Hand-over after visit: nitrogen dry storage cabinet

The customer assembles optical sensors. Chips, boards and lenses wait days between steps and spoil in room air. They want a free-standing cabinet purged with dry nitrogen. We expect to sell 200 a year.

**Place**
- Indoor clean area, wiped daily with isopropanol. Surfaces must not flake.
- Floor bay 1300 mm wide and 800 mm deep, fittings included. The aisle in front is free.
- Rolled in empty through a doorway 800 x 2100 mm, then parked. The goods lift allows 160 kg.

**Storage**
- At least 1000 L and five levels, adjustable in steps of 50 mm or less.
- Boxes of 400 x 300 mm, 170 mm high, must go onto every level.
- 70 kg on any level and on all at once, even when pushed to the back; sag under 4 mm.
- Contents visible from outside. Fetching one box may open no more than a third of the front.
- Doors lock with one common key, open to at least 95 degrees and stop there against a 200 N shove at the edge. Working a latch takes under 50 N.

**Supplies**
- Nitrogen at 1 to 3 bar through 1/4 inch tube, with flow set and read outside, up to 20 L/min.
- Gas runs only when humidity is above a set point, adjustable from 5 to 50% RH.
- Chamber pressure stays below 100 Pa, even with the flow control wide open.
- 100 to 240 V through a standard IEC C13 lead.

**Safety:** IEC 61010-1, including earthed metal and no tipping at a 250 N push near the top.

**Cost:** works cost of 1,900 euros at most.

**Maker:** an equipment builder with punching, laser cutting, bending, welding, turning, milling, painting and polishing, plus an electronics bench. Moulders, die casters, platers, glass and rubber firms and component dealers are within reach.

The designer's answer:

**What the room and the goods decide**

1. **Tall body.** The body is 1050 x 650 mm and 1900 mm high. Between floor, roof, walls and door frame the chamber measures 1048 x 620 x 1700 mm, or 1105 L. A bench-height cabinet with an 800 mm chamber of the same depth would need 1000 / (6.2 x 8) = 20 dm, so 2 m of width. The bay gives 1.3 m.

2. **Load cases.** I provide the floor and five shelves, and size each for 80 kg (785 N). At the customer's 70 kg, six levels carry 420 kg. With an estimated 152 kg for the cabinet that makes 572 kg. On wheels trailing forward, boxes pushed on to the back wall would put (420 x 467 + 152 x 262) / (2 x 544) = 217 kg on each rear caster, and narrow goods heaped along every rear edge about 242 kg. The braked swivel casters are rated at 200 kg, so they only roll the empty cabinet. Once it is parked, four M12 levelling feet rated at 500 kg lift the wheels off the floor. The same heap puts (420 x 643 + 152 x 373) / (2 x 705) = 232 kg on each rear foot. The feet sit in two 40 x 20 mm bars under the base, 80 mm in front of the body and 25 mm inside its back, because on its wheels the cabinet tips at a push of 171 N. With boxes at the shelves' front edges and a 250 N push, a front foot takes about 1890 N and bends its bar at 1890 x 133 / 2070 = 121 MPa.

3. **Bare 304 stainless, 1.0 mm.** Paint can chip under daily wiping. The outer panels, floor and roof come to about 6.7 m². At 1.5 mm they would add 6.7 x 0.5 x 7.9 = 26 kg and take the cabinet to 178 kg, over the lift's limit. Folded edges and welded hat sections give the stiffness. Under the floor, two 2 mm hats hold 8 mm plates tapped for the bolts of the casters and foot bars. Hats and plates carry the walls 154 mm beyond the bars, at an estimated 110 MPa.

**Opening one corner of a dry room**

4. **Four doors.** Two tall doors would expose half the front each; four expose about a quarter. Each is a 514 x 844 mm pan, 20 mm deep, closed into boxes along its long edges. It has a 3.2 mm tempered pane in a rubber profile.

5. **A centre post that comes out.** The doors need something to seal and latch against in the middle. With a fixed post each opening is 445 mm wide, so shelves would have to be halved and supported in the middle. I screw in the two posts instead. A 956 mm shelf then passes level through the 960 mm between the stiles.

6. **Foam seal and cam.** A 10 mm foam strip closes into a 7.5 mm gap, a squeeze of 25%. Its 23,200 mm² at 7 kPa push back with 163 N. The latch stands farther from the pivot than the seal's centre, so it pulls 163 x 254 / 476 = 87 N. A 5 mm zinc-plated steel cam with a 12 degree ramp draws the door in over a quarter turn.

7. **Concealed pivots and a stay.** The pivots lie 20 mm inside the body's outer face. The door's rounded front corner sweeps a 14.0 mm radius and clears the wall's hem by 2.0 mm, or by 1.0 mm where a hinge plate is set fully outward. A slotted bar and a 290 mm stay stop the door at 110 degrees. A 200 N shove at the edge acts 503 mm from the pivot and the stay 86 mm from it, so the stay takes 1170 N. On an 8 mm pin in the 1 mm cross rail that is about 150 MPa of bearing.

**Shelves that carry weight at the back**

8. **Ribs and folded edges.** Sheet, edges and two ribs have a second moment of about 33,000 mm⁴. At 785 N the shelf sags 5 x 785 x 955³ / (384 x 200,000 x 33,000) = 1.35 mm as a beam. The sheet dips further between ribs; I estimate 2.5 mm in all.

9. **Hooked clips with a jaw in front.** Slots every 25.4 mm take 2 mm clips. The shelf overhangs its rear clips by 90 mm, so goods heaped there would tip it. A jaw on each front clip holds it down.

**Gas only when needed, and to every level**

10. **Line.** Nitrogen passes a normally closed 12 V solenoid valve and a flowmeter with needle valve, scaled to 25 L/min. A single inlet would leave the shelves in the gas's way, so an upright pipe has one 2 mm jet for each of the six levels.

11. **Relief.** A 32 mm one-way bleed valve sits low on the opposite wall. At 3 bar with the needle wide open I estimate 140 L/min and 70 Pa. This nitrogen ends in the room and can suffocate people, so the manual asks for 120 m³/h of fresh air for each cabinet. At 140 L/min, or 8.4 m³/h, well-mixed air then keeps 20.9 x 120 / 128.4 = 19.5% oxygen. A room with less needs an oxygen alarm.

12. **Control.** A humidity probe in the roof and a board behind the fascia switch the valve. The wiring bay is above the roof, outside the chamber. The supply takes 85 to 265 V. A two-pole mains switch sits in the fascia, because one on the inlet would be out of reach once the cabinet is parked. Its wires stay about 70 mm from the board and must be sleeved where they pass over the 12 V ones; the sleeves aren't in the model yet. Straps earth the cover and every door.

**Making 200 a year**

- Sheet parts: laser, press brake, spot and TIG welding, brushing. At this volume and cost no press dies are justified. Bends have an inside radius of one thickness and corners are relieved.
- Clips, hinge plates and cams: laser and tumbling, with bends where needed.
- Hinge pins, hinge blocks and stay bushes: turned from bar.
- Middle rails, stays and caster plates: holes drilled after cutting.
- Distributor: stock tube, sawn and drilled.
- Foot bars: stock flat bar, sawn, rounded at the corners, drilled and tapped.
- Overlay and post gaskets: cut from film and sheet.
- Controller board: FR4, etched, populated and soldered.
- Bought: sealed swing handles with locks keyed alike, casters, levelling feet, panes, rubber and foam profiles, plain bushes, gas fittings, supply, probe, displays, switches and fasteners. Only 800 handles a year would have to pay for our own casting dies, so the handle is a catalogue part.

**Order of assembly**

1. Weld the stiffeners and caster plates under the floor; weld the uprights to the side walls and the distributor to the back.
2. Join floor, back, door frame, sides and roof. Seal the laps.
3. Bolt on the casters and the foot bars. Screw in the feet until they are flush with the bars' tops.
4. Fit the gas line, probe, supply and mains inlet, then the valve guard.
5. Hook in the clips, slide in the shelves, screw in the posts.
6. On each side, hang the lower door, then the upper one. Set them with shims and hinge plates; fit cams and stay pins, then glaze.
7. Fit the board and the mains switch to the cover, connect their wires and screw the cover on.
8. Test earth continuity, leakage and drying.
9. In the customer's bay, screw the feet down until every wheel turns freely. Only then unlock the doors and load.

**Check against the brief**

- Surfaces: the body is bare stainless, with no paint to flake. The chromed handles, their painted lock barrels and the zinc-plated casters and cams are to be tested. The flowmeter's block is acrylic, which isopropanol can craze, so a meter with a glass tube must replace it.
- Bay: width met, about 1170 mm from flowmeter knob to open bleed valve. The front feet reach 100 mm in front of the body, which leaves 800 - 100 - 650 = 50 mm behind it. A straight mains plug may not fit there, so a lead with an angled C13 plug comes in the box. I expect that plug to stand 35 mm out, to be checked.
- Doorway: met. At most 762 mm wide when rolled endwise, with the front feet and a rear brake pedal turned outward, and 1902 mm high over the screw heads.
- Lift, 160 kg: estimated 152 kg with the feet and their bars, to be weighed.
- Volume, levels, steps: met. 1105 L, six levels, 25.4 mm.
- Boxes: met. The tightest level is the middle one, with about 195 mm of height and 420 mm of width beside the earth strap. Its shelf lies 53 mm below the top of the cross rail, so boxes are lifted over.
- 70 kg per level, sag under 4 mm: sized for 80 kg, estimated sag 2.5 mm with the load spread. Heaped along the rear edge it will be more, a miss: the fold there and its share of the sheet have about 5,000 mm⁴, and 70 kg bend them by 5 x 687 x 955³ / (384 x 200,000 x 5,000) = 7.8 mm. A rib must go beside that edge and the sag be worked out again; then both to be tested.
- 70 kg on all levels at once: met by the feet, which take 232 kg each of their 500 kg with narrow goods heaped along every rear edge. Heaped there on one half only, the goods put (420 x 0.82 x 643 + 76 x 373) / 705 = 354 kg on one foot. The base's stress in that case is still to be worked out, and how far it gives is to be tested. The casters would not hold this, so the feet must be down before loading.
- Visible contents, a third of the front, common key: met. Panes in all doors, about a quarter, locks keyed alike.
- Door angle: met, 110 degrees. The 200 N shove is to be tested. Nothing holds a door at a smaller angle.
- Latch under 50 N: estimated 28 N greased, to be tested. Dry, I expect 55 N, a miss, so greasing goes into the service plan.
- Flow and tube: 1/4 inch fitting and 25 L/min scale; flow to be tested.
- Under 100 Pa: estimated 70 Pa, to be tested.
- Humidity range: to be tested with the control software.
- Mains: met, 85 to 265 V and a C14 inlet.
- Earthing and the rest of IEC 61010-1, apart from tipping: to be tested.
- 250 N push: not shown yet. On the feet the sums pass by only 4%, on an estimated mass and centre of mass. Both must be measured before release, and if the result is under 250 N the cabinet needs a wall tie. Empty and with the doors open, the cabinet has its centre of mass 333 mm behind the front feet and tips at 152 x 9.81 x 333 / 1900 = 261 N. Pushed from the front with the doors shut, it tips backward at 152 x 9.81 x 332 / 1900 = 261 N. On its wheels alone it tips at 152 x 9.81 x 218 / 1900 = 171 N, at about 140 N with the doors open, and backward at 221 N, so it is rolled with the doors locked and pushed low down. It should be loaded from the bottom up.
- Cost: not costed, so the 1,900 euros are unproven; parts and labour must be priced before release. One main gauge, no dies, stock tube and catalogue handles serve it.

**Open points**

- Holding up release: the glass-tube flowmeter, a rib beside each shelf's rear edge, the base's stress with goods heaped on one half, the sleeves on the mains wires, bright covers for the front feet, the measured mass and centre of mass, and the cost.
- Holding up each installation: the room's fresh air, to be checked against the 120 m³/h for each cabinet.

Other trade-offs: every foot must be screwed down until it bears, or the cabinet rocks and two opposite feet carry 572 / 2 = 286 kg each, still within their rating. The rear feet are reached from the front with a long spanner. The front feet can be stumbled over; this stays open until they get a bright cover, which the model lacks. Turned up, the feet clear the floor by 10 mm, so a higher threshold needs a ramp. With the wheels still touching the floor, only 90 - 80 = 10 mm of each foot's thread is in its bar. At least 6 mm must stay there, so a foot can go down 4 mm further at most, and a deeper dip in the floor needs a steel plate under the foot. The foam seals wear and must be replaced. The spot-welded laps are tight only once sealed. The jets stay put when shelves move. The supply and valve plugs on the board are alike, so the board and both leads are marked with their names.

design.py (build123d, millimetres) builds the pieces and their assembly, and ends with product, the parts list, where each made piece names the folder of its shop programs. Its other words: bodies: what moves as one, the first standing still; joins: how the copies of a body hold; joints: a tree, each at 0 in the pose drawn; stops: copies that meet at the end of a range; loops: pins that close a linkage; springs: their two ends; cables: drawn only; order: each copy with the way it comes from, and how far; show: about six seconds of the product at work; along: threaded on before the wire is fixed; carries: the load of its use; yearly: how many are made in a year; spec: the ratings, loads, sizes and flows of such a product. Part 1 of 3:

FILE: design.py
"""Four-door nitrogen dry storage cabinet in stainless sheet."""
from math import cos, radians, sin, sqrt, tan
from build123d import *

# Body
WIDTH, DEPTH, HEIGHT = 1050, 650, 1900
BASE, PLINTH, RAIL, FASCIA = 100, 25, 30, 45  # heights of casters, bottom rail, middle rail and cover
SHEET, STIFF, PLATE = 1, 2, 3  # gauges, each bent at a radius of one thickness
RELIEF, CORNER_GAP, ROOT_GAP = 2.5, 0.5, 0.2  # corners and butt seams are drawn open, but are welded shut and dressed
HEM, LIP, BRIM = 10, 20, 12  # hem, returned edge and spot-welding flange
FRAME_Y, FRAME_D, STILE, SILL, CROSS_RAIL = 27.5, 20, 44, 30, 90  # sealing frame behind the doors
POST_W, POST_D, POST_LIP, POST_SCREWS = 70, 25, 12, [(-15, 11), (15, 11)]  # centre posts, screwed in so that the shelves come out
PAD, PAD_FITTED = 2, 1.6  # flat rubber gaskets, free and squeezed
TAB_W, TAB_PITCH, TAB_PLAY = 20, 460, 0.25  # tabs that set the middle rails in the cross rail
COVER_PLAY, COVER_SCREW_X, COVER_SCREW_Y, LIP_START = 0.5, 513, (175, 600), 160  # wiring bay
WALL_X, BACK_Y = WIDTH / 2 - SHEET, DEPTH - 2 * SHEET
FLOOR_Z, COVER_Z = BASE + PLINTH, HEIGHT - FASCIA
ROOF_Z = COVER_Z - SILL

# Doors
DOOR_W, DOOR_H, DOOR_D, GAP, CENTRE_GAP = 514, 844, 20, 3, 4
WINDOW_W, WINDOW_H, WINDOW_R, WINDOW_SHIFT, GASKET_W = 375, 650, 80, 28, 16
GLASS, GROOVE, GRIP = 3.2, 5, 0.4  # pane; depth of the gasket's groove and of its web; preload of each lip
DOOR_LIP, BOX_W, HANDLE_PLATE_L = 17, 36, 160
SEAL_W, SEAL_T, SEAL_INSET, SEAL_INBOARD = 9, 10, 8, 14  # the hinge side lies inboard of the pivot, so that it is pressed on
PIVOT_X, PIVOT_Y, DOOR_SWING = 505, 10, 110  # concealed pivots
BORE, PIN_D, PIN_L, PIN_LEAD, PIN_HEAD, COLLAR_D, COLLAR = 8, 7.8, 12, 0.8, (10, 1.5), 12, 1
BLOCK_D, BLOCK_L, BLOCK_BORE_L, SPIGOT_D = 17.6, 18, 12, 11.8
BUSH_D, BUSH_L, BUSH_FLANGE_D, BUSH_FLANGE, SHIM = 10, 10, 15, 1, 1  # shims set a door's height, with 2 of end play above it
BOTTOM_STUDS, TOP_STUDS, ADJUST = [(20, 0), (70, 0)], [(0, 27), (35, 27)], 1  # inward and back from the pivot; a plate's play each way
STAY_FRAME, STAY_L, BAR_Y = Vector(-160, 27.5), 290, 3  # a right door's stay and the middle of its slotted bar, from the pivot
BOND_DOOR, BOND_FRAME = Vector(-35, BAR_Y), Vector(-35, STAY_FRAME.Y)  # the ends of its earth strap
STAY_W, STAY_PIN_D, STAY_PIN_L, STAY_HEAD, STAY_HEAD_T, STAY_PLAY, STAY_BUSH_BORE = 18, 8, 105, 14, 1.5, 0.3, 5.2
STAY_SHUT, STAY_OPEN = (pin.X - sqrt(STAY_L ** 2 - (pin.Y - BAR_Y) ** 2) for pin in (STAY_FRAME, STAY_FRAME.rotate(Axis.Z, -DOOR_SWING)))
STAY_DOOR = Vector(STAY_SHUT, BAR_Y)
STAY_TOP, STAY_BUSH_L, BOX_X = BUSH_FLANGE + STIFF, PLATE + 2 * STAY_PLAY, DOOR_W / 2 - SHEET - BOX_W
STAY_ROOM = STAY_TOP + STAY_PLAY
DOOR_X = (DOOR_W + CENTRE_GAP) / 2
RAIL_Z = (FLOOR_Z + COVER_Z) / 2
DOOR_Z = [FLOOR_Z + GAP + DOOR_H / 2, COVER_Z - GAP - DOOR_H / 2]
HEAD_Z = COVER_Z + 2  # seat of the top hinge plates
HINGE_PIN_L = PLATE + HEAD_Z - COVER_Z + PIN_L
RAIL_L = (WIDTH - CENTRE_GAP) / 2 - 4 * SHEET
RAIL_X = (RAIL_L + CENTRE_GAP) / 2
OPENING_H = RAIL_Z - CROSS_RAIL / 2 - FLOOR_Z - SILL
POST_Z = [RAIL_Z + way * (CROSS_RAIL + OPENING_H) / 2 for way in (-1, 1)]

# Handles, four of one catalogue type and keyed alike: about the spindle, y up, z out from the door's face
HANDLE_X, HANDLE_W, HANDLE_H, HANDLE_R, HANDLE_FACE, SPINDLE_UP = 69, 38, 112, 2, 4, 32
RECESS_D, RECESS_W, RECESS_L = 28, 25, 82
LEVER_W, LEVER_TOP, LEVER_L, LEVER_BACK, LEVER_FACE, CROWN, LEVER_LEAD = 24, 11, 68, 1, 12, 3, 2
LOCK_Y, LOCK_HEAD, DIMPLE = -59, 14, 2
LOCK_D, LOCK_END, TONGUE_W, TONGUE_L, TONGUE_T = 12, -2.3, 10, 12, 3
CASE_W, CASE_H, CASE_R, CASE_BACK, RECESS_FLOOR, POCKET_W = 32, 104, 4, -22, -8, 16
CASE_PLAY, CAP_FLOOR, CAP_SCREWS = 0.2, 4, [(0, -30), (0, -70)]
BUTTON_Y, BUTTON_Z, BUTTON_PIN, BUTTON_TURN, TOE = -71.5, -4, 3, 15, 2  # the button's pivot and stroke; the lever's toe under its hook
POP_Y, POP_SPRING, POP_WIRE = -10.5, (6, 13), 0.8  # 26 long when free: 30 N with the lever flat, 17 N with it out
CATCH_Z, CATCH_SPRING, CATCH_WIRE = 0.5, (4, 8), 0.5  # 12 long when free: 9 N
SPINDLE_BORE, SPINDLE_D, SPINDLE_HEAD, STUB_D, SQUARE, END_PLAY = 12, 11.94, (27, 3), 10, 8, 0.2  # standard 8 mm square for the cam
RING_Z, RING_D, RING_CORD, RING_ROOT, RING_GROOVE = -15, 9.5, 1.5, 9.6, 2
CROSS_PIN_D, CROSS_PIN_Z, FORK_W, LIFT = 4, 5, 10.2, 35
CAM_W, CAM_T, RAMP_L, RAMP_ANGLE = 20, 5, 18, 12
CAP_HOLE, CAM_HOLE = 11, 13  # depths of tapped holes
CAM_L, CAM_Z = HANDLE_X - POST_W / 2 + POST_LIP, -FRAME_Y - POST_D
LUG, SPINDLE_END = (CASE_W - CAM_W) / 2 - 0.1, CAM_Z - CAM_T + END_PLAY
FORK_TOP, CAP_WINDOW, POP_Z = CROSS_PIN_Z + STUB_D / 2 + END_PLAY, CASE_H - 2 * SPINDLE_UP, RECESS_FLOOR + SPINDLE_HEAD[1]
FORK_END = (STUB_D / 2 + (CROSS_PIN_Z - LEVER_BACK) * sin(radians(LIFT))) / cos(radians(LIFT))

# Shelves: they pass level between the stiles
SHELF_W, SHELF_D, SHELF_H, SHELF_FRONT, RIB_PITCH = 956, 520, 20, 65, 190
VENT_D, VENT_PITCH, VENT_COUNT = 18, (140, 290), (7, 2)
HAT_W, HAT_D, WIDE_HAT_W, UPRIGHT_L, UPRIGHT_Y = 30, 30, 50, 812, (90, 495)
SLOT_W, SLOT_H, SLOT_PITCH, SLOT_COUNT = 2.5, 14, 25.4, 32
CLIP_W, CLIP_H, CLIP_FOOT = 28, 52, 5
CLIP_NECK, CLIP_SEAT, CLIP_EAR, JAW = 8, 10, 4, (24, 7)
HOOK, NOTCH, SHELF_PLAY = 15, (13, 2), 2  # the hooks bear a pitch above and below HOOK under the seat; a shelf's notches drop over the seats
SHELF_Y, CLIP_STOP, CLIP_TOP = SHELF_FRONT + SHELF_D / 2, WALL_X - HAT_D - SHELF_W / 2 - SHELF_PLAY, SHELF_H + 1
SHELF_Z = [982 + 11 * SLOT_PITCH * i for i in range(-2, 3)]  # the middle shelf lies behind the rail
SEAT_Z = [z - SHELF_H + NOTCH[1] for z in SHELF_Z]
BUTT_Z = SEAT_Z[2] - HOOK + SLOT_H / 2 + 1.5 * SLOT_PITCH  # lower and upper uprights meet behind the rail
UPRIGHT_Z = [BUTT_Z + way * SLOT_COUNT * SLOT_PITCH / 2 for way in (-1, 1)]

# Casters
CASTER_X, WHEEL_D, WHEEL_W, TRAIL, CASTER_TURN = 465, 65, 32, 22, [-10, -30, 60, 100]
CASTER_Y = (53, DEPTH - 53)
CASTER_TOP, CASTER_BOLTS, NUT_PLATE, BASE_HAT_W = (100, 66, 4), (75, 45), 8, 70
CASTER_HOLES = [hole.position + (x, 0) for x in (-CASTER_X, CASTER_X) for hole in GridLocations(*CASTER_BOLTS, 2, 2)]

# Feet: they carry the parked cabinet and keep it from tipping
FOOT_BAR, FOOT_X, FOOT_Y, FOOT_H = (40, 20), 370, (-80, 625), 90  # the bars lie clear of the swivelling casters
BASE_HOLES = CASTER_HOLES + [Vector(x, 0) for x in (-FOOT_X, FOOT_X)]

# Gas: wall fittings are built with y up and z out through the wall
METER_Y, METER_Z, METER_W, METER_H, METER_D, METER_BORE_Z = 380, 1665, 35, 155, 46, 22
KNOB_D, KNOB_L, KNOB_Z, FLOAT_Y, FLOAT_RISE = 30, 28, 64, 28, 80
TAPER, STOP_SLOT = (5.2, 7.2), (3, 4)  # the meter's bore at foot and top, for 25 L/min; width and height of the slot in its float stop
INLET_Y, INLET_Z, INLET_FLATS = 540, 1690, 22
PORTS, NECK_D, NECK_L = 127, 16, 16  # M16 x 1.5 necks on rubber washers
NPT_D, NPT_L, TUBE_D, TUBE_BORE = 10.3, 7, 6.35, 4.3  # 1/8 NPT and 1/4 inch tube
VALVE_L, VALVE_SEAT, VALVE_LIFT, ELBOW, ELBOW_REACH, SOCKET = 40, 9, 1.5, 13, 22, 14
PIPE_D, PIPE_WALL, PIPE_L, PIPE_X, PIPE_OFF, JET_D = 12.7, 0.9, 1600, 62, 16, 2  # 1/2 inch tube
PIPE_FITTING_D, PIPE_SOCKET, PIPE_REACH = 23, 22, 34  # 1/2 inch push-in fittings
BLEED_Y, BLEED_Z, BLEED_D, BLEED_BORE, BLEED_FLANGE, BLEED_LIFT = 170, 165, 40, 32, (52, 3), 8  # passes the open needle's 140 L/min at 70 Pa
METER_PLATE, GUARD, GUARD_Y, GUARD_SCREWS, FEED_JOG = (80, 175), (280, 195, 84), 465, 160, 12
ELBOW_X = WIDTH / 2 + PAD_FITTED - NECK_L - ELBOW
PIPE_Y, PIPE_TOP = BACK_Y - PIPE_OFF, METER_Z + PORTS - PIPE_REACH + PIPE_SOCKET
GUARD_X = WALL_X - GUARD[2]
JETS = [-100 - 11 * SLOT_PITCH * i for i in range(6)]  # one for each compartment

# Controller: about the middle of the overlay, y up
PANEL_X, PANEL_W, PANEL_H, FILM = 343, 214, 39, 0.5
DISPLAY, DISPLAYS = (37.6, 19, 8), [(-44, 0), (-3, 0)]
KEY_W, KEY_H, KEYS = 12, 9, [(33, 0), (49, 11.5), (49, 0), (49, -11.5), (65, 0)]
LAMP_D, LAMPS = 3, [(-90, 9), (-90, -9)]
BOARD, BOARD_SHIFT, STANDOFF = (244, 38, 1.6), 12, 8
STANDOFFS = [(-102, 0), (28, -13), (68, 13), (103, 0)]
SUPPLY_PLUG, VALVE_PLUG, PROBE_PLUG, PLUG_PITCH = (103, 13), (118, -13), (98, -13), 2.5  # on the board's back
MAINS_X, MAINS_Z, MAINS_CUT, MAINS_SCREWS = 380, 1871, (47.5, 27.5), 60  # IEC 60320 C14 module
SWITCH_X, SWITCH_D, SWITCH_L, SWITCH_TAB = 150, 20, 28, (5, 4.5)  # mains switch in the fascia, clear of the board
SUPPLY_AT, SUPPLY_STUDS, GLAND_AT, PROBE_AT, ROOF_SEAL, WIRE_PITCH = (300, 500), 56, (470, 555), (400, 250), 0.8, 3
EARTH_AT, BOND_AT, LUG_T, BARREL = (430, 580), (200, 500), 1.5, (9, 0, 10)  # earth studs of the mains and of the cover
PANEL_Z = HEIGHT - FASCIA / 2

CLEAR = {3: 3.4, 4: 4.5, 5: 5.5, 8: 9}
CLINCH = {3: (4.2, 6.3, 1.5), 4: (5.4, 7.9, 2)}  # shank, body and height of self-clinching nuts
UP, DOWN = (Align.CENTER, Align.CENTER, Align.MIN), (Align.CENTER, Align.CENTER, Align.MAX)
CUT = Mode.SUBTRACT
SIDES = (-1, 1)


def bent(corners, t=SHEET):
    """Section of a sheet whose middle runs through the corners."""
    points = [Vector(corner) for corner in corners]
    with BuildSketch() as section:
        with BuildLine():
            here = points[0]
            for before, corner, after in zip(points, points[1:], points[2:]):
                into, out = (corner - before).normalized(), (after - corner).normalized()
                setback = 1.5 * t * tan(radians(into.get_angle(out) / 2))
                if here != corner - into * setback:
                    Line(here, corner - into * setback)
                here = corner + out * setback
                TangentArc(corner - into * setback, here, tangent=into)
            Line(here, points[-1])
        trace(line_width=t)
    return section.sketch


def channel(width, left, right=None, t=SHEET):
    """Section of folded sheet on its web. A leg is (depth, lip); a lip turns in, or out if negative."""
    def leg(side, depth, lip):
        x = side * (width - t) / 2
        if not depth:
            return [(side * width / 2, t / 2)]
        return [(x, t / 2)] + ([(x, depth - t / 2), (side * (width / 2 - lip), depth - t / 2)] if lip else [(x, depth)])

    return bent(leg(-1, *left)[::-1] + leg(1, *(right or left)), t)


def folded(length, section):
    """A folded section along x."""
    with BuildPart() as bar:
        with BuildSketch(Plane.YZ):
            add(section)
        extrude(amount=length / 2, both=True)
    return bar.part


def pan(length, width, ends, front, back=None):
    """A sheet with a leg on each of its four edges and relieved corners."""
    with BuildPart() as tray:
        Box(length - 4 * SHEET, width - 4 * SHEET, SHEET, align=UP)
        for turn, leg in (0, back or front), (90, ends), (180, front), (270, ends):
            run, across = (width, length) if turn % 180 else (length, width)
            with Locations(Rot(Z=turn) * Pos(Y=(across - RELIEF) / 2)):
                add(folded(run - 2 * (SHEET + CORNER_GAP), channel(RELIEF, (0, 0), leg)))
        with GridLocations(length, width, 2, 2):
            Box(2 * RELIEF, 2 * RELIEF, 2 * RELIEF, mode=CUT)
    return tray.part


def hinge_studs(studs):
    return [(side * (PIVOT_X - x), PIVOT_Y + y) for side in SIDES for x, y in studs]


# ---- Body

def side_panel(side, neck, holes):
    """Its outer face is x = 0; the hemmed front edge covers the doors' edges."""
    x, hem_x, rear = -side * SHEET / 2, -side * 3.5 * SHEET, DEPTH - SHEET / 2
    with BuildPart() as panel:
        with BuildSketch():
            add(bent([(-side * LIP, rear), (x, rear), (x, SHEET / 2), (hem_x, SHEET / 2), (hem_x, HEM)]))
        extrude(amount=COVER_Z - GAP - BASE)
        with BuildSketch():  # the hem stops above the floor
            Rectangle(HEM, 4 * SHEET)
            with Locations((hem_x, 0)):
                Rectangle(2 * SHEET, 2 * HEM)
        extrude(amount=PLINTH + CORNER_GAP, mode=CUT)
        with Locations(Plane.YZ), Locations([(y, z - BASE) for y, z in holes]):
            Hole(neck / 2 + 0.25)
    return panel.part


def make_left_side():
    return side_panel(-1, BLEED_D, [(BLEED_Y, BLEED_Z)])


def make_right_side():
    return side_panel(1, NECK_D, [(METER_Y, METER_Z), (METER_Y, METER_Z + PORTS), (INLET_Y, INLET_Z)])


def make_back():
    with BuildPart() as back:
        Box(2 * (WALL_X - SHEET), SHEET, COVER_Z - GAP - BASE, align=UP)
    return back.part


def make_floor():
    """Its front leg is the bottom rail."""
    with BuildPart() as floor:
        with Locations((0, BACK_Y / 2)):
            add(pan(2 * WALL_X, BACK_Y, (PLINTH, 0), (PLINTH, 0)), rotation=(180, 0, 0))
        with Locations(hinge_studs(BOTTOM_STUDS)):
            Hole(5 / 2)
        with Locations(hinge_studs([(0, 0)])):
            Hole(BORE / 2 + ADJUST)
    return floor.part


def make_roof():
    """The tray of the wiring bay; its front leg is the head of the door frame."""
    rise = HEIGHT - SHEET - ROOF_Z
    with BuildPart() as roof:
        with Locations((0, (FRAME_Y + BACK_Y) / 2)):
            add(pan(2 * WALL_X, BACK_Y - FRAME_Y, (rise, LIP), (HEAD_Z - ROOF_Z, LIP), (rise, 0)))
        with Locations(hinge_studs(TOP_STUDS)), Locations((0, 0, HEAD_Z - ROOF_Z)):
            Hole(5 / 2, SHEET)
        with Locations([(side * COVER_SCREW_X, y, rise) for side in SIDES for y in COVER_SCREW_Y]):
            Hole(CLINCH[4][0] / 2, SHEET)
        with Locations((0, 0, rise)):  # the lips leave room for the punch that folds the front
            Box(WIDTH, 2 * LIP_START, 4 * SHEET, mode=CUT)
        with Locations(SUPPLY_AT), GridLocations(SUPPLY_STUDS, 0, 2, 1):
            Hole(4 / 2)
        with Locations(EARTH_AT, BOND_AT):
            Hole(5 / 2)
        with Locations((0, FRAME_Y)), Locations(POST_SCREWS):
            Hole(CLINCH[4][0] / 2, SHEET)
        with Locations((GUARD_X - LIP / 2, GUARD_Y)), GridLocations(0, GUARD_SCREWS, 1, 2):
            Hole(CLINCH[4][0] / 2)
        with Locations(GLAND_AT, PROBE_AT):
            Hole(12.4 / 2)
        with BuildSketch(Plane.XZ.offset(-BACK_Y)), Locations((MAINS_X, MAINS_Z - ROOF_Z)):
            RectangleRounded(*MAINS_CUT, 1)
            with GridLocations(MAINS_SCREWS, 0, 2, 1):
                Circle(CLINCH[3][0] / 2)
        extrude(amount=SHEET, mode=CUT)
    return roof.part


def make_cover():
    """Its front leg is the fascia, returned underneath to close the wiring bay."""
    with BuildPart() as cover:
        with Locations((0, DEPTH / 2)):
            add(pan(WIDTH + 2 * COVER_PLAY, DEPTH, (FASCIA, 0), (FASCIA, FRAME_Y - 2), (FASCIA, 0)), rotation=(0, 180, 0))
        with BuildSketch(Plane.XY.offset(-FASCIA)):  # the top hinge plates fill these notches
            with Locations((PIVOT_X, 0)):
                Polygon((30, 0), (30, FRAME_Y), (-44, FRAME_Y), (-14, 4), (-14, 0), align=None)
            mirror(about=Plane.YZ)
        extrude(amount=2 * SHEET, mode=CUT)
        with Locations([(side * COVER_SCREW_X, y) for side in SIDES for y in COVER_SCREW_Y]):
            Hole(CLEAR[5] / 2)
        with Locations(BOND_AT):
            Hole(5 / 2)
        with Locations((MAINS_X, DEPTH, MAINS_Z - HEIGHT)):
            Box(MAINS_SCREWS + 14, 4 * SHEET, MAINS_CUT[1] + 7, mode=CUT)
        with BuildSketch(Plane.XZ), Locations((PANEL_X, -FASCIA / 2)):
            add(panel_openings())
            with Locations(STANDOFFS):
                Circle(CLINCH[3][0] / 2)
            with Locations((SWITCH_X - PANEL_X, 0)):
                Circle(SWITCH_D / 2)
        extrude(amount=-SHEET, mode=CUT)
    return cover.part


def make_stile():
    return folded(OPENING_H, channel(STILE, (FRAME_D, 0)))


def make_sill():
    with BuildPart() as sill:
        add(folded(2 * WALL_X, channel(SILL, (FRAME_D, 0))))
        with Locations(Location((0, -SILL / 2), (90, 0, 0))), Locations(POST_SCREWS):
            Hole(CLINCH[4][0] / 2, SHEET)
    return sill.part


def make_cross_rail():
    with BuildPart() as rail:
        add(folded(2 * WALL_X, channel(CROSS_RAIL, (FRAME_D, 0))))
        for point, d in (STAY_FRAME, STAY_PIN_D + STAY_PLAY), (BOND_FRAME, 5):
            with Locations([Location((side * (PIVOT_X + point.X), 0, PIVOT_Y + point.Y - FRAME_Y), (90, 0, 0)) for side in SIDES]):
                Hole(d / 2)
        with Locations(Rot(90, 0, 0)), Locations(POST_SCREWS):
            Hole(CLINCH[4][0] / 2)
        with GridLocations(2 * RAIL_X, 0, 2, 1), GridLocations(TAB_PITCH, RAIL - STIFF, 2, 2):
            Box(TAB_W + TAB_PLAY, STIFF + TAB_PLAY, SHEET, align=UP, mode=CUT)
    return rail.part

def make_middle_rail():
    """Carries the middle pin of two doors at +x; its tabs are welded into the cross rail from behind."""
    with BuildPart() as rail:
        add(folded(RAIL_L, channel(RAIL, (FRAME_Y, 0), t=STIFF)))
        with Locations((0, 0, FRAME_Y)), GridLocations(TAB_PITCH, RAIL - STIFF, 2, 2):
            Box(TAB_W, STIFF, SHEET, align=UP)
        with Locations(Location((PIVOT_X - RAIL_X, 0, PIVOT_Y), (90, 0, 0))):
            Hole(BORE / 2)
    return rail.part


def make_post():
    """The cams bear on its lips."""
    return folded(OPENING_H - 2 * (PAD_FITTED + PLATE), channel(POST_W, (POST_D, POST_LIP), t=STIFF))


def post_pad(depth, radius, thickness):
    with BuildPart() as pad:
        with BuildSketch():
            RectangleRounded(POST_W, depth, radius, align=(Align.CENTER, Align.MIN))
        extrude(amount=thickness)
        with Locations(POST_SCREWS):
            Hole(CLEAR[4] / 2)
    return pad.part


def make_post_end():
    return post_pad(POST_D, 2 * STIFF, PLATE)


def make_post_gasket():
    return post_pad(FRAME_D, 1, PAD)


def make_base_stiffener():
    """Its ends are welded to the floor's legs; the front brim stops short of the hinge plates."""
    length = 2 * (WALL_X - SHEET - ROOT_GAP)
    with BuildPart() as hat:
        add(folded(length, channel(BASE_HAT_W, (PLINTH - SHEET, -BRIM), t=STIFF)))
        with Locations((0, 0, PLINTH - 3 * STIFF)), GridLocations(length, 0, 2, 1):
            Box(2 * STIFF, 2 * BASE_HAT_W, PLINTH, align=UP, mode=CUT)
            Box(2 * CASTER_TOP[0], BASE_HAT_W, PLINTH, align=(Align.CENTER, Align.MAX, Align.MIN), mode=CUT)
        with Locations(BASE_HOLES):
            Hole(CLEAR[8] / 2)
    return hat.part


def make_caster_plate():
    """Takes the bolts of two casters and of both foot bars, and stiffens the base between them."""
    with BuildPart() as plate:
        with BuildSketch():
            RectangleRounded(2 * CASTER_X + CASTER_TOP[0], BASE_HAT_W - 4 * STIFF, 3)
        extrude(amount=NUT_PLATE)
        with Locations(BASE_HOLES):
            Hole(8 / 2)
    return plate.part


def make_floor_rib():
    return folded(2 * (WALL_X - 2 * SHEET), channel(WIDE_HAT_W, (PLINTH - SHEET, -BRIM)))

def make_back_stiffener():
    """One length, welded to the floor and the roof."""
    return folded(ROOF_Z - FLOOR_Z, channel(WIDE_HAT_W, (HAT_D, -BRIM), t=STIFF))


# ---- Shelves

def make_upright():
    with BuildPart() as upright:
        add(folded(UPRIGHT_L, channel(HAT_W, (HAT_D, -BRIM))))
        with BuildSketch(), GridLocations(SLOT_PITCH, 0, SLOT_COUNT, 1):
            Rectangle(SLOT_H, SLOT_W)
        extrude(amount=SHEET, mode=CUT)
    return upright.part


def make_shelf_clip():
    """Two hooks drop behind the upright's face (x = 0); their sloping tops keep them in if the clip is lifted. The shelf lies on the seat (y = 0)."""
    root = CLIP_NECK + STIFF
    with BuildPart() as clip:
        with BuildSketch():
            Polygon((0, CLIP_TOP), (0, -CLIP_H), (CLIP_FOOT, -CLIP_H), (CLIP_W, -11), (CLIP_W, -8), (CLIP_NECK, -8), (CLIP_NECK, CLIP_TOP), align=None)
            with Locations((CLIP_FOOT, -CLIP_H)):
                Circle(CLIP_FOOT)
            with Locations((0, -HOOK)), GridLocations(0, 2 * SLOT_PITCH, 1, 2):
                Polygon((0, 0), (0, 5.5), (-6, 9), (-6, -4), (-2, -4), (-1.3, -2), (-1.3, 0), align=None)
        extrude(amount=STIFF / 2, both=True)
        with BuildSketch(Plane.YZ.offset(root)):
            add(bent([(-8, 0), (-STIFF / 2, 0), (-STIFF / 2, CLIP_SEAT)], STIFF))
        extrude(amount=CLIP_W - root)
        with BuildSketch(Plane.XZ), Locations((root, CLIP_SEAT)):  # stops the shelf sideways
            Rectangle(CLIP_STOP - root, CLIP_EAR, align=Align.MIN)
        extrude(amount=STIFF)
    return clip.part


def make_front_clip():
    """Its jaw holds the shelf down when the load is at the back."""
    with BuildPart() as clip:
        add(make_shelf_clip())
        with BuildSketch() as jaw, Locations((0, CLIP_TOP)):
            Rectangle(*JAW, align=Align.MIN)
            fillet(jaw.vertices().group_by(Axis.X)[-1], 3)
        extrude(amount=STIFF / 2, both=True)
    return clip.part


def make_shelf():
    with BuildPart() as shelf:
        add(pan(SHELF_W, SHELF_D, (SHELF_H, 0), (SHELF_H, BRIM)), rotation=(180, 0, 0))
        with GridLocations(*VENT_PITCH, *VENT_COUNT):
            Hole(VENT_D / 2)
        with Locations([(side * SHELF_W / 2, y - SHELF_Y + side * (CLIP_SEAT - STIFF / 2) / 2, -SHELF_H) for side in SIDES for y in UPRIGHT_Y]):
            Box(2 * SHEET, *NOTCH, align=UP, mode=CUT)
    return shelf.part


def make_shelf_rib():
    return folded(SHELF_W - 4 * SHEET, channel(HAT_W, (SHELF_H - SHEET, -BRIM)))


# ---- Doors

def window(inset):
    with BuildSketch() as outline:
        RectangleRounded(WINDOW_W - 2 * inset, WINDOW_H - 2 * inset, WINDOW_R - inset)
    return outline.sketch


def make_door():
    """Its face is z = 0 and its hinge at +x; turned over, it is a left door."""
    with BuildPart() as door:
        add(pan(DOOR_W, DOOR_H, (DOOR_D, 0), (DOOR_D, DOOR_LIP)))
        with BuildSketch():
            with Locations((WINDOW_SHIFT, 0)):
                add(window(GROOVE))
            with Locations((HANDLE_X - DOOR_X, 0)):
                add(case_outline(CASE_PLAY))
        extrude(amount=SHEET, mode=CUT)
        with Locations(Location((PIVOT_X - DOOR_X, 0, PIVOT_Y), (90, 0, 0))):
            Hole(SPIGOT_D / 2 + 0.1)
    return door.part


def make_door_stiffener():
    """Closes each long edge into a box, which carries the seal in the plane of the lips."""
    return folded(DOOR_H - 2 * (DOOR_LIP + CORNER_GAP), channel(BOX_W, (DOOR_D - SHEET, 0), (DOOR_LIP, 0)))


def make_handle_plate():
    """Leads the latch's pull from the handle into the door's edge."""
    with BuildPart() as plate:
        with BuildSketch():
            RectangleRounded(2 * (HANDLE_X - DOOR_X + BOX_X), HANDLE_PLATE_L, 3)
            add(case_outline(2 * CASE_PLAY), mode=CUT)
        extrude(amount=STIFF)
    return plate.part


def make_stay_bar():
    """Spans the door from box to box, with the pivot at x = 0. The near end of its slot meets the stay's bush and ends the door's swing."""
    near, far = STAY_OPEN - STAY_PLAY / 2, STAY_SHUT - 3
    with BuildPart() as bar:
        with BuildSketch():
            with Locations((DOOR_X - PIVOT_X, 0)):
                Rectangle(2 * BOX_X, 2 * (PIVOT_Y + BAR_Y - SHEET))
            SlotCenterPoint(((near + far) / 2, 0), (near, 0), STAY_PIN_D + STAY_PLAY, mode=CUT)
        extrude(amount=PLATE)
        with Locations((BOND_DOOR.X, 0)):
            Hole(5 / 2)
    return bar.part


def make_stay():
    """Turns on the pin in the cross rail; the bush at its far end runs in the door's bar."""
    with BuildPart() as stay:
        with BuildSketch():
            SlotCenterPoint((STAY_L / 2, 0), (0, 0), STAY_W)
        extrude(amount=STIFF)
        Hole(BUSH_D / 2)
        with Locations((STAY_L, 0)):
            Hole(STAY_BUSH_BORE / 2)
    return stay.part


def make_stay_bush():
    with BuildPart() as bush:
        Cylinder(STAY_PIN_D / 2, STAY_BUSH_L, align=DOWN)
        Cylinder(STAY_HEAD / 2, STAY_HEAD_T, align=UP)
        Hole(STAY_BUSH_BORE / 2)
    return bush.part


def make_stay_pin():
    """Passes through the cross rail and serves the stays of an upper and a lower door."""
    with BuildPart() as pin:
        Cylinder(STAY_HEAD / 2, 3, align=UP)
        Cylinder(STAY_PIN_D / 2, STAY_PIN_L, align=DOWN)
        with Locations((0, 0, -CROSS_RAIL - 2 * STAY_ROOM - 1.6)):  # groove for a DIN 6799 clip under a washer
            Cylinder(STAY_PIN_D / 2, 0.75, align=DOWN, mode=CUT)
            Cylinder(6 / 2, 0.75, align=DOWN)
    return pin.part


def make_window_gasket():
    with BuildPart() as gasket:
        with BuildSketch():
            add(window(0))
            add(window(GASKET_W), mode=CUT)
        extrude(amount=5, both=True)
        fillet(gasket.edges().group_by(Axis.Z)[0] + gasket.edges().group_by(Axis.Z)[-1], 3)
        with BuildSketch():
            add(window(0))
            add(window(GROOVE), mode=CUT)
        extrude(amount=SHEET / 2 - GRIP, both=True, mode=CUT)
        extrude(window(2 * GROOVE), GLASS / 2 - GRIP, both=True, mode=CUT)
    return gasket.part


def make_pane():
    with BuildPart() as pane:
        extrude(window(2 * GROOVE), GLASS / 2, both=True)
    return pane.part


def make_door_seal():
    """Drawn free; the shut door squeezes it by a quarter."""
    left, right = SEAL_INSET - DOOR_W / 2, PIVOT_X - DOOR_X - SEAL_INBOARD
    with BuildPart() as seal:
        with BuildSketch():
            with Locations(((left + right) / 2, 0)):
                Rectangle(right - left, DOOR_H - 2 * SEAL_INSET)
            offset(amount=-SEAL_W, mode=CUT)
        extrude(amount=SEAL_T)
    return seal.part


def make_hinge_block():
    """Blind, so that no gas leaves by the hinge. Its spigot is welded into the door's edge at z = 0, and its body to the door's lip."""
    with BuildPart() as block:
        Cylinder(SPIGOT_D / 2, SHEET, align=DOWN)
        with Locations((0, 0, -SHEET)):
            Cylinder(BLOCK_D / 2, BLOCK_L - SHEET, align=DOWN)
        chamfer([edge for edge in block.edges().filter_by(GeomType.CIRCLE) if edge.radius > SPIGOT_D / 2 + 1], PIN_LEAD)
        Hole(BUSH_D / 2, BLOCK_BORE_L)
    return block.part


def make_plain_bush(length):
    with BuildPart() as bush:
        with Locations((0, 0, BUSH_FLANGE)):
            Cylinder(BUSH_FLANGE_D / 2, BUSH_FLANGE, align=DOWN)
            Cylinder(BUSH_D / 2 + 0.02, length, align=DOWN)
        Hole(BORE / 2 + 0.04)
    return bush.part


def make_hinge_pin():
    """Its head is welded to the back of a hinge plate."""
    with BuildPart() as pin:
        Cylinder(PIN_D / 2, HINGE_PIN_L, align=UP)
        Cylinder(PIN_HEAD[0] / 2, PIN_HEAD[1], align=DOWN)
        chamfer(pin.edges().sort_by(Axis.Z)[-1], PIN_LEAD)
    return pin.part


def make_middle_pin():
    """Carries the upper door on its collar and reaches through the rail into the lower door."""
    with BuildPart() as pin:
        Cylinder(PIN_D / 2, PIN_L, align=UP)
        Cylinder(COLLAR_D / 2, COLLAR, align=UP)
        Cylinder(PIN_D / 2, RAIL + PIN_L, align=DOWN)
        ends = pin.edges().sort_by(Axis.Z)
        chamfer([ends[0], ends[-1]], PIN_LEAD)
    return pin.part


def make_bottom_hinge_plate():
    with BuildPart() as plate:
        with BuildSketch(), Locations((BOTTOM_STUDS[1][0] / 2, 0)):
            SlotCenterToCenter(BOTTOM_STUDS[1][0], 14)
        extrude(amount=PLATE / 2, both=True)
        Hole(BORE / 2)
        with Locations(BOTTOM_STUDS):
            Hole(5 / 2 + ADJUST)
    return plate.part


def make_top_hinge_plate():
    (x, y), edge = TOP_STUDS[1], 8
    with BuildPart() as plate:
        with BuildSketch() as outline:
            Polygon((-edge, -edge), (edge, -edge), (x + edge, y - edge), (x + edge, y + edge), (-edge, y + edge), align=None)
            fillet(outline.vertices(), 6)
        extrude(amount=PLATE / 2, both=True)
        Hole(BORE / 2)
        with Locations(TOP_STUDS):
            Hole(5 / 2 + ADJUST)
    return plate.part


# ---- Swing handles

def case_outline(play=0, height=CASE_H):
    with BuildSketch() as outline:
        RectangleRounded(CASE_W + 2 * play, height + 2 * play, CASE_R + play)
    return outline.sketch


def make_handle_housing():
    """The lever lies on the step in its recess, and the lock's tongue turns under that step. Two lugs on the tower stop the cam, shut and open."""
    hanging = (Align.CENTER, Align.MAX)
    with BuildPart() as housing:
        with BuildSketch(Plane.XY.offset(PAD_FITTED)), Locations((0, -SPINDLE_UP)):
            RectangleRounded(HANDLE_W, HANDLE_H, HANDLE_R)
        extrude(amount=HANDLE_FACE - PAD_FITTED)
        with BuildSketch(Plane.XY.offset(CASE_BACK)), Locations((0, -SPINDLE_UP)):
            add(case_outline())
        extrude(amount=PAD_FITTED - CASE_BACK)
        Box(CASE_W, CASE_W, -CAM_Z - END_PLAY, align=DOWN)
        with Locations([(side * (CASE_W - LUG) / 2, -side * (CASE_W - LUG) / 2) for side in SIDES]):
            Box(LUG, LUG, CAM_T - CAM_Z, align=DOWN)
        with BuildSketch(Plane.XY.offset(RECESS_FLOOR)):
            Rectangle(RECESS_W, RECESS_L, align=hanging)
            Circle(RECESS_D / 2)
        extrude(amount=HANDLE_FACE - RECESS_FLOOR, mode=CUT)
        with BuildSketch(Plane.XY.offset(LEVER_BACK)), Locations((0, -RECESS_D / 2)), GridLocations((RECESS_W + POCKET_W) / 2, 0, 2, 1):
            Rectangle((RECESS_W - POCKET_W) / 2, LEVER_L - TOE - RECESS_D / 2, align=hanging)
        extrude(amount=LOCK_END + END_PLAY - LEVER_BACK)
        Hole(SPINDLE_BORE / 2)
        with Locations(Location((0, BUTTON_Y, BUTTON_Z), (0, 90, 0))):
            Hole(BUTTON_PIN / 2 + 0.05, RECESS_W / 2 + 2.2)
        with Locations((0, 0, CASE_BACK)), Locations(CAP_SCREWS):
            Hole(4 / 2, CAP_HOLE)
    return housing.part


def make_lock_lever():
    """The upper end of its fork meets the spindle and ends the lift. Pushed in while turned, it rides on the housing's face, and its bevels lead it into the recess."""
    half, length = LEVER_W / 2, LEVER_L + TOE
    with BuildPart() as lever:
        with BuildSketch(Plane.XZ) as section:
            with BuildLine():
                crown = ThreePointArc((-half, LEVER_FACE - CROWN), (0, LEVER_FACE), (half, LEVER_FACE - CROWN))
                Polyline(crown @ 1, (half, LEVER_BACK), (-half, LEVER_BACK), crown @ 0)
            make_face()
            chamfer(section.vertices().group_by(Axis.Y)[0], LEVER_LEAD)
        extrude(amount=length, both=True)
        with BuildSketch(), Locations((0, LEVER_TOP - half)):
            Circle(half)
            Rectangle(LEVER_W, LEVER_L + LEVER_TOP - half, align=(Align.CENTER, Align.MAX))
        extrude(amount=LEVER_FACE + 1, mode=Mode.INTERSECT)
        with BuildSketch(Plane.YZ):
            Polygon((-LEVER_L, LEVER_BACK), (-LEVER_L, HANDLE_FACE), (-length, HANDLE_FACE), (-length, LEVER_BACK + TOE), align=None)
        extrude(amount=POCKET_W / 2, both=True)
        with BuildSketch(), Locations((0, (FORK_END - FORK_W / 2) / 2)):
            SlotOverall(FORK_END + FORK_W / 2, FORK_W, rotation=90)
        extrude(amount=FORK_TOP, mode=CUT)
        with BuildSketch():
            SlotCenterPoint((0, POP_Y / 2), (0, 0), POP_SPRING[0] + 1)
        extrude(amount=POP_Z + POP_SPRING[1], mode=CUT)
        with Locations((0, POP_Y, POP_Z + POP_SPRING[1])):
            Cylinder(1.8, 1.5, align=DOWN)
        with Locations(Plane.YZ), Locations((0, CROSS_PIN_Z)):
            Hole(CROSS_PIN_D / 2)
        with Locations((0, LOCK_Y, LEVER_FACE)):
            CounterBoreHole(LOCK_D / 2, LOCK_HEAD / 2, DIMPLE)
    return lever.part


def make_handle_button():
    """A rocker about x. Its hook holds the lever's toe, and the toe's bevel pushes it back on the way in."""
    with BuildPart() as button:
        with BuildSketch(Plane.YZ):
            Polygon((3, -4), (3, 3), (1, 3), (1, 8.1), (3, 8.1), (3, 9.5), (1, 12.5), (-9, 14.5), (-9, 13), (-6.5, 8), (-6.5, -2), (0, -4), align=None)
        extrude(amount=LEVER_W / 2, both=True)
        Cylinder(BUTTON_PIN / 2, RECESS_W + 4, rotation=(0, 90, 0))
        with Locations(Location((0, -RECESS_L - BUTTON_Y, CATCH_Z - BUTTON_Z), (90, 0, 0))):
            Hole(CATCH_SPRING[0] / 2 + 0.5, CATCH_SPRING[1])
    return button.part


def make_spindle():
    with BuildPart() as spindle:
        with Locations((0, 0, RECESS_FLOOR)):
            Cylinder(STUB_D / 2, CROSS_PIN_Z - RECESS_FLOOR, align=UP)
            Cylinder(SPINDLE_HEAD[0] / 2, SPINDLE_HEAD[1], align=UP)
            Cylinder(SPINDLE_D / 2, RECESS_FLOOR - CAM_Z, align=DOWN)
        with Locations((0, 0, CROSS_PIN_Z)):
            Sphere(STUB_D / 2, arc_size1=0, align=UP)
        with Locations(Location((0, 0, CROSS_PIN_Z), (0, 90, 0))):
            Hole(CROSS_PIN_D / 2 + 0.05)
        with Locations((0, 0, RING_Z)):
            Cylinder(SPINDLE_BORE / 2, RING_GROOVE, mode=CUT)
            Cylinder(RING_ROOT / 2, RING_GROOVE)
        with Locations((0, POP_Y, POP_Z)):
            Cylinder(1.8, 1.5, align=UP)
        with Locations((0, 0, CAM_Z)):
            Box(SQUARE, SQUARE, CAM_Z - SPINDLE_END, align=DOWN)
        with Locations((0, 0, SPINDLE_END)):
            Hole(5 / 2, CAM_HOLE)
    return spindle.part


def make_cam():
    """Its bent ramp leads behind the post and draws the door onto its seal. Ramp and spindle are greased."""
    with BuildPart() as cam:
        with BuildSketch() as outline:
            Circle(CAM_W / 2)
            Rectangle(CAM_L, CAM_W, align=(Align.MAX, Align.CENTER))
            fillet(outline.vertices().group_by(Axis.X)[0].sort_by(Axis.Y)[0], 3)
        extrude(amount=-CAM_T)
        with BuildSketch(Plane.YZ.offset(-CAM_L)):
            knee = Vector(CAM_W / 2 + 1, -CAM_T / 2)
            add(bent([(0, knee.Y), knee, knee + Vector(RAMP_L, 0).rotate(Axis.Z, -RAMP_ANGLE)], CAM_T))
        extrude(amount=CAM_W)
        with BuildSketch():
            Rectangle(SQUARE + 0.2, SQUARE + 0.2)
        extrude(amount=-CAM_T, mode=CUT)
    return cam.part


def make_handle_cap():
    """Its rim backs the door all round. Screwed solid onto the housing, it sets the gasket's squeeze."""
    with BuildPart() as cap:
        with BuildSketch(Plane.XY.offset(CASE_BACK - CAP_FLOOR)), Locations((0, -SPINDLE_UP)):
            RectangleRounded(HANDLE_W, HANDLE_H, HANDLE_R)
        extrude(amount=CAP_FLOOR - CASE_BACK - SHEET - STIFF)
        with BuildSketch(), Locations((0, -SPINDLE_UP)):
            add(case_outline(CASE_PLAY))
        extrude(amount=CASE_BACK, mode=CUT)
        with BuildSketch(Plane.XY.offset(CASE_BACK)):
            add(case_outline(CASE_PLAY, CAP_WINDOW))
        extrude(amount=-CAP_FLOOR, mode=CUT)
        with Locations(CAP_SCREWS):
            Hole(CLEAR[4] / 2)
    return cap.part


def make_handle_gasket():
    with BuildPart() as gasket:
        with BuildSketch():
            RectangleRounded(HANDLE_W, HANDLE_H, HANDLE_R)
            add(case_outline(), mode=CUT)
        extrude(amount=PAD)
    return gasket.part


def make_ball(d):
    with BuildPart() as ball:
        Sphere(d / 2)
    return ball.part


def make_lock_barrel():
    with BuildPart() as barrel:
        with Locations((0, 0, LEVER_FACE)):
            Cylinder(LOCK_D / 2, LEVER_FACE - LOCK_END - END_PLAY, align=DOWN)
            Cylinder(LOCK_HEAD / 2, DIMPLE, align=DOWN)
        Hole(4.05)
    return barrel.part


def make_lock_plug():
    """Drawn unlocked; a quarter turn takes its tongue 4 under the housing's step."""
    with BuildPart() as plug:
        with Locations((0, 0, LEVER_FACE)):
            Cylinder(4, LEVER_FACE - LOCK_END, align=DOWN)
            Cylinder(4.5, 0.5, align=UP)
            Box(1.6, 6, 16, mode=CUT)
        with BuildSketch(Plane.XY.offset(LOCK_END)):
            SlotCenterPoint((0, TONGUE_L / 2), (0, 0), TONGUE_W)
            Circle(TONGUE_L, mode=Mode.INTERSECT)
        extrude(amount=-TONGUE_T)
    return plug.part

# ---- Casters: the floor is z = 0 and the wheel trails toward +x

def make_caster_top():
    with BuildPart() as top:
        with BuildSketch():
            RectangleRounded(*CASTER_TOP[:2], 8)
        extrude(amount=-CASTER_TOP[2])
        Cylinder(25, 10, align=DOWN)
        Cylinder(6, 16, align=DOWN)
        with Locations((0, 0, -13.2)):
            Cylinder(9, 3, align=DOWN)
        with GridLocations(*CASTER_BOLTS, 2, 2):
            Hole(CLEAR[8] / 2)
    return top.part


def make_caster_fork():
    crown, axle, half = BASE - 10, WHEEL_D / 2, WHEEL_W / 2 + 3
    with BuildPart() as fork:
        with BuildSketch(Plane.XZ) as cheek:
            Polygon((-24, crown), (-24, crown - 12), (TRAIL - 8, axle - 11), (TRAIL + 13, axle - 11), (24, crown), align=None)
            fillet(cheek.vertices().group_by(Axis.Y)[0], 10)
        extrude(amount=half, both=True)
        Box(2 * WHEEL_D, WHEEL_W + 1, crown - 3, align=UP, mode=CUT)
        Hole(6.1)
        with Locations(Location((TRAIL, -half - 2, axle), (-90, 0, 0))):
            Cylinder(4, 2 * half + 7, align=UP)
            with Locations((0, 0, 0), (0, 0, 2 * half + 5)):
                Cylinder(7, 2, align=UP)
    return fork.part


def make_caster_wheel():
    with BuildPart() as wheel:
        Cylinder(WHEEL_D / 2, WHEEL_W)
        fillet(wheel.edges().filter_by(GeomType.CIRCLE), 8)
        Hole(4.1)
    return wheel.part


def make_caster_brake():
    """A rocker on the axle that squeezes the fork against the hub."""
    with BuildPart() as pedal:
        with BuildSketch():
            Circle(11)
            Polygon((0, -9), (30, 10), (30, 16), (-30, 16), (-30, 10), align=None)
        extrude(amount=2.6)
        with Locations((-22, 15), (22, 15)):
            Box(16, 2, 14, align=UP)
        Hole(4.1)
    return pedal.part


# ---- Feet

def make_foot_bar():
    """Lies under the base from front to back, with its top at z = 0. A foot is screwed into each end."""
    with BuildPart() as bar:
        with BuildSketch(), Locations((0, sum(FOOT_Y) / 2)):
            RectangleRounded(FOOT_BAR[0], FOOT_Y[1] - FOOT_Y[0] + FOOT_BAR[0], 6)
        extrude(amount=-FOOT_BAR[1])
        with Locations([(0, y) for y in FOOT_Y]):
            Hole(12 / 2)
        with Locations([(0, y) for y in CASTER_Y]):
            Hole(CLEAR[8] / 2)
    return bar.part


def make_levelling_foot():
    """Drawn as it meets the floor; turned up flush with the bar, it hangs 10 clear."""
    with BuildPart() as foot:
        Cylinder(FOOT_BAR[0] / 2, 10, align=UP)
        with BuildSketch(Plane.XY.offset(10)):
            RegularPolygon(19 / 2, 6, major_radius=False)
        extrude(amount=10)
        Cylinder(12 / 2, FOOT_H, align=UP)
    return foot.part


# ---- Gas line

def make_flowmeter_block():
    with BuildPart() as block:
        with Locations((0, PORTS / 2)):
            Box(METER_W, METER_H, METER_D, align=UP)
        chamfer(block.edges(), 1)
        with Locations((0, 0), (0, PORTS)):
            Hole(NECK_D / 2, METER_D - 6)
        Hole(NECK_D / 2)
        with Locations(Location((0, 0, METER_BORE_Z), (-90, 0, 0))):
            Cylinder(2, PORTS, align=UP, mode=CUT)
            with Locations((0, 0, FLOAT_Y - 1.5)):
                Cone(TAPER[0] / 2, TAPER[1] / 2, FLOAT_RISE + 3, align=UP, mode=CUT)
                with Locations((0, 0, FLOAT_RISE + 3)):  # gas passes the float on its upper stop
                    Box(TAPER[1], *STOP_SLOT, align=UP, mode=CUT)
        with Locations((-9, FLOAT_Y + FLOAT_RISE / 2, METER_D)), GridLocations(0, FLOAT_RISE / 10, 1, 11):
            Box(7, 0.6, 0.6, mode=CUT)  # ticks, 2.5 L/min apart
    return block.part

def make_flowmeter_outlet():
    with BuildPart() as neck:
        with Locations((0, 0, -NECK_L)):
            Cylinder(NECK_D / 2, NECK_L + METER_D - 6, align=UP)
            Hole(NPT_D / 2, NPT_L + 2)
            Hole(1.5, NECK_L + METER_BORE_Z + 1)
        with Locations(Location((0, 0, METER_BORE_Z), (-90, 0, 0))):
            Cylinder(2, NECK_D, align=UP, mode=CUT)
    return neck.part


def make_flowmeter_valve():
    with BuildPart() as valve:
        add(make_flowmeter_outlet())
        with Locations((0, 0, METER_D - 6)):
            Cylinder(NECK_D / 2, 6, align=UP)
        with BuildSketch(Plane.XY.offset(METER_D)):
            RegularPolygon(9, 6, major_radius=False)
        extrude(amount=12)
        with Locations((0, 0, METER_BORE_Z - 6)):
            Cylinder(4, KNOB_Z, align=UP, mode=CUT)
    return valve.part


def make_flowmeter_needle():
    tip = METER_BORE_Z - 4
    with BuildPart() as needle:
        with BuildSketch(Plane.XZ):
            Polygon((0, tip), (1, tip), (2, tip + 2), (2, tip + 10), (4, tip + 12), (4, KNOB_Z + 12), (0, KNOB_Z + 12), align=None)
        revolve()
    return needle.part


def make_flowmeter_knob():
    with BuildPart() as knob:
        Cylinder(KNOB_D / 2, KNOB_L, align=UP)
        chamfer(knob.edges().filter_by(GeomType.CIRCLE), 2)
        with PolarLocations(KNOB_D / 2 + 0.5, 18):
            Hole(1.2)
        Hole(4, 12)
    return knob.part


def make_meter_plate():
    """Spreads a knock on the flowmeter into the wall."""
    with BuildPart() as plate:
        with BuildSketch(), Locations((0, PORTS / 2)):
            RectangleRounded(*METER_PLATE, 3)
        extrude(amount=-STIFF)
        with Locations((0, 0), (0, PORTS)):
            Hole(NECK_D / 2 + 0.5)
    return plate.part


def make_gas_inlet():
    with BuildPart() as inlet:
        with BuildSketch():
            RegularPolygon(INLET_FLATS / 2, 6, major_radius=False)
        extrude(amount=5)
        Cylinder(7, 9, align=UP)
        Cylinder(NECK_D / 2, NECK_L - 1, align=DOWN)
        Cylinder(NPT_D / 2, NECK_L + NPT_L, align=DOWN)
        Hole(TUBE_BORE / 2)
        with Locations((0, 0, 9)):
            Hole(TUBE_D / 2, SOCKET)
    return inlet.part


def make_solenoid_valve():
    """Gas rises from the inlet into the room round the plunger and leaves down through the seat."""
    with BuildPart() as valve:
        Box(22, 26, VALVE_L, align=DOWN)
        with Locations(Location((0, 0, -VALVE_L / 2), (-90, 0, 0))):
            Cylinder(7, 52, align=UP)
            with Locations((0, 0, 30)):
                Box(30, 22, 30)
                with Locations((19, -5), (19, 5)):
                    Box(8, 0.8, 6.3)
            with Locations((0, 0, VALVE_SEAT)):
                Cylinder(8, 3, align=UP, mode=CUT)
                Cylinder(3.6, 20 + VALVE_LIFT, align=UP, mode=CUT)
            with Locations((0, 0, -1), (0, -6, -1)):
                Cylinder(1.5, VALVE_SEAT + 1, align=UP, mode=CUT)
        for z, reach in (0, VALVE_L / 2 - 4), (-VALVE_L, VALVE_L / 2 + 2):
            with Locations((0, 0, z)):
                Hole(NPT_D / 2, NPT_L + 2)
                Hole(2, reach)
    return valve.part


def make_elbow():
    """Screws into a port at z = 0 and takes a tube from +x."""
    with BuildPart() as elbow:
        Cylinder(NPT_D / 2, 2 * NPT_L)
        with BuildSketch(Plane.XY.offset(-1)):
            RegularPolygon(7, 6, major_radius=False)
        extrude(amount=-5)
        with Locations((0, 0, -ELBOW)):
            Box(12, 14, 14)
            Cylinder(6, ELBOW_REACH, rotation=(0, 90, 0), align=UP)
            Cylinder(TUBE_BORE / 2, ELBOW_REACH, rotation=(0, 90, 0), align=UP, mode=CUT)
        with Locations((0, 0, NPT_L)):
            Hole(2.5, NPT_L + ELBOW + 3)
        with Locations(Location((ELBOW_REACH, 0, -ELBOW), (0, 90, 0))):
            Hole(TUBE_D / 2, SOCKET)
    return elbow.part


def make_reducing_elbow():
    with BuildPart() as elbow:
        with Locations((0, 0, 8)):
            Cylinder(PIPE_FITTING_D / 2, PIPE_REACH + 8, align=DOWN)
        Cylinder(6, ELBOW_REACH, rotation=(0, 90, 0), align=UP)
        with Locations(Location((ELBOW_REACH, 0, 0), (0, 90, 0))):
            Hole(TUBE_D / 2, SOCKET)
            Hole(TUBE_BORE / 2, ELBOW_REACH)
        with Locations((0, 0, -PIPE_REACH)):
            Hole(PIPE_D / 2, PIPE_SOCKET)
            Hole(4, PIPE_REACH + 3)
    return elbow.part


def make_end_cap():
    with BuildPart() as cap:
        with Locations((0, 0, PIPE_SOCKET)):
            Cylinder(PIPE_FITTING_D / 2, PIPE_SOCKET + 4, align=DOWN)
            Hole(PIPE_D / 2, PIPE_SOCKET)
    return cap.part


def gas_tube(*corners):
    """Leaves an elbow of the flowmeter along +y."""
    with BuildPart() as tube:
        with BuildLine():
            FilletPolyline((0, ELBOW_REACH - SOCKET), *corners, radius=60)
        with BuildSketch(Plane.XZ.offset(SOCKET - ELBOW_REACH)):
            Circle(TUBE_D / 2)
            Circle(TUBE_BORE / 2, mode=CUT)
        sweep()
    return tube.part


def make_valve_tube():
    run, rise = INLET_Y - METER_Y, INLET_Z - METER_Z
    return gas_tube((0, 50), (-VALVE_L, run - 50, rise), (-VALVE_L, run - ELBOW_REACH + SOCKET, rise))


def make_feed_tube():
    run = PIPE_Y - METER_Y
    return gas_tube((0, 45), (-FEED_JOG, 85), (-FEED_JOG, run), (PIPE_X + ELBOW_REACH - SOCKET - ELBOW_X, run))


def make_valve_guard():
    """Hangs from the roof by its top flange and keeps goods off the valve, its wires and the tubes."""
    length, height, depth = GUARD
    leg = (depth - 2, 0)
    with BuildPart() as guard:
        add(pan(length, height, leg, leg, (-LIP, 0)))
        with Locations((UPRIGHT_Y[1] - GUARD_Y, -height / 2, depth)):
            Box(HAT_W + 4, 4 * SHEET, 2 * (HAT_D + 2), mode=CUT)
        with BuildSketch(Plane.YZ.offset(length / 2)), Locations((METER_Z + PORTS - ROOF_Z + height / 2, depth)):  # the feed tube's way out
            SlotOverall(120, 2 * TUBE_D, rotation=90)
        extrude(amount=-SHEET, mode=CUT)
        with Locations(Location((0, height / 2, -LIP / 2), (90, 0, 0))), GridLocations(GUARD_SCREWS, 0, 2, 1):
            Hole(CLEAR[5] / 2, SHEET)
    return guard.part


def make_distributor():
    with BuildPart() as pipe:
        Cylinder(PIPE_D / 2, PIPE_L, align=DOWN)
        Hole(PIPE_D / 2 - PIPE_WALL)
        with Locations([(0, 0, z) for z in JETS]):
            Cylinder(JET_D / 2, PIPE_D, rotation=(90, 0, 0), align=UP, mode=CUT)
    return pipe.part


def make_tube_bracket():
    with BuildPart() as bracket:
        add(folded(2 * PIPE_OFF, channel(2 * PIPE_OFF, (0, 0), (LIP, 0))))
        Hole(PIPE_D / 2 + 0.15)
    return bracket.part


def make_bleed_valve():
    (d, seat), room = BLEED_FLANGE, BLEED_LIFT + 2
    with BuildPart() as valve:
        Cylinder(BLEED_D / 2, NECK_L, align=DOWN)
        Cylinder(d / 2, seat + room + 2, align=UP)
        with Locations((0, 0, seat)):
            Cylinder(d / 2 - 3, room, align=UP, mode=CUT)
            Cylinder(BLEED_BORE / 2, seat + NECK_L, align=DOWN, mode=CUT)
            with PolarLocations(0, 2, angular_range=180):
                Box(d, d / 2, room, align=UP, mode=CUT)
        Hole(2.1)
    return valve.part
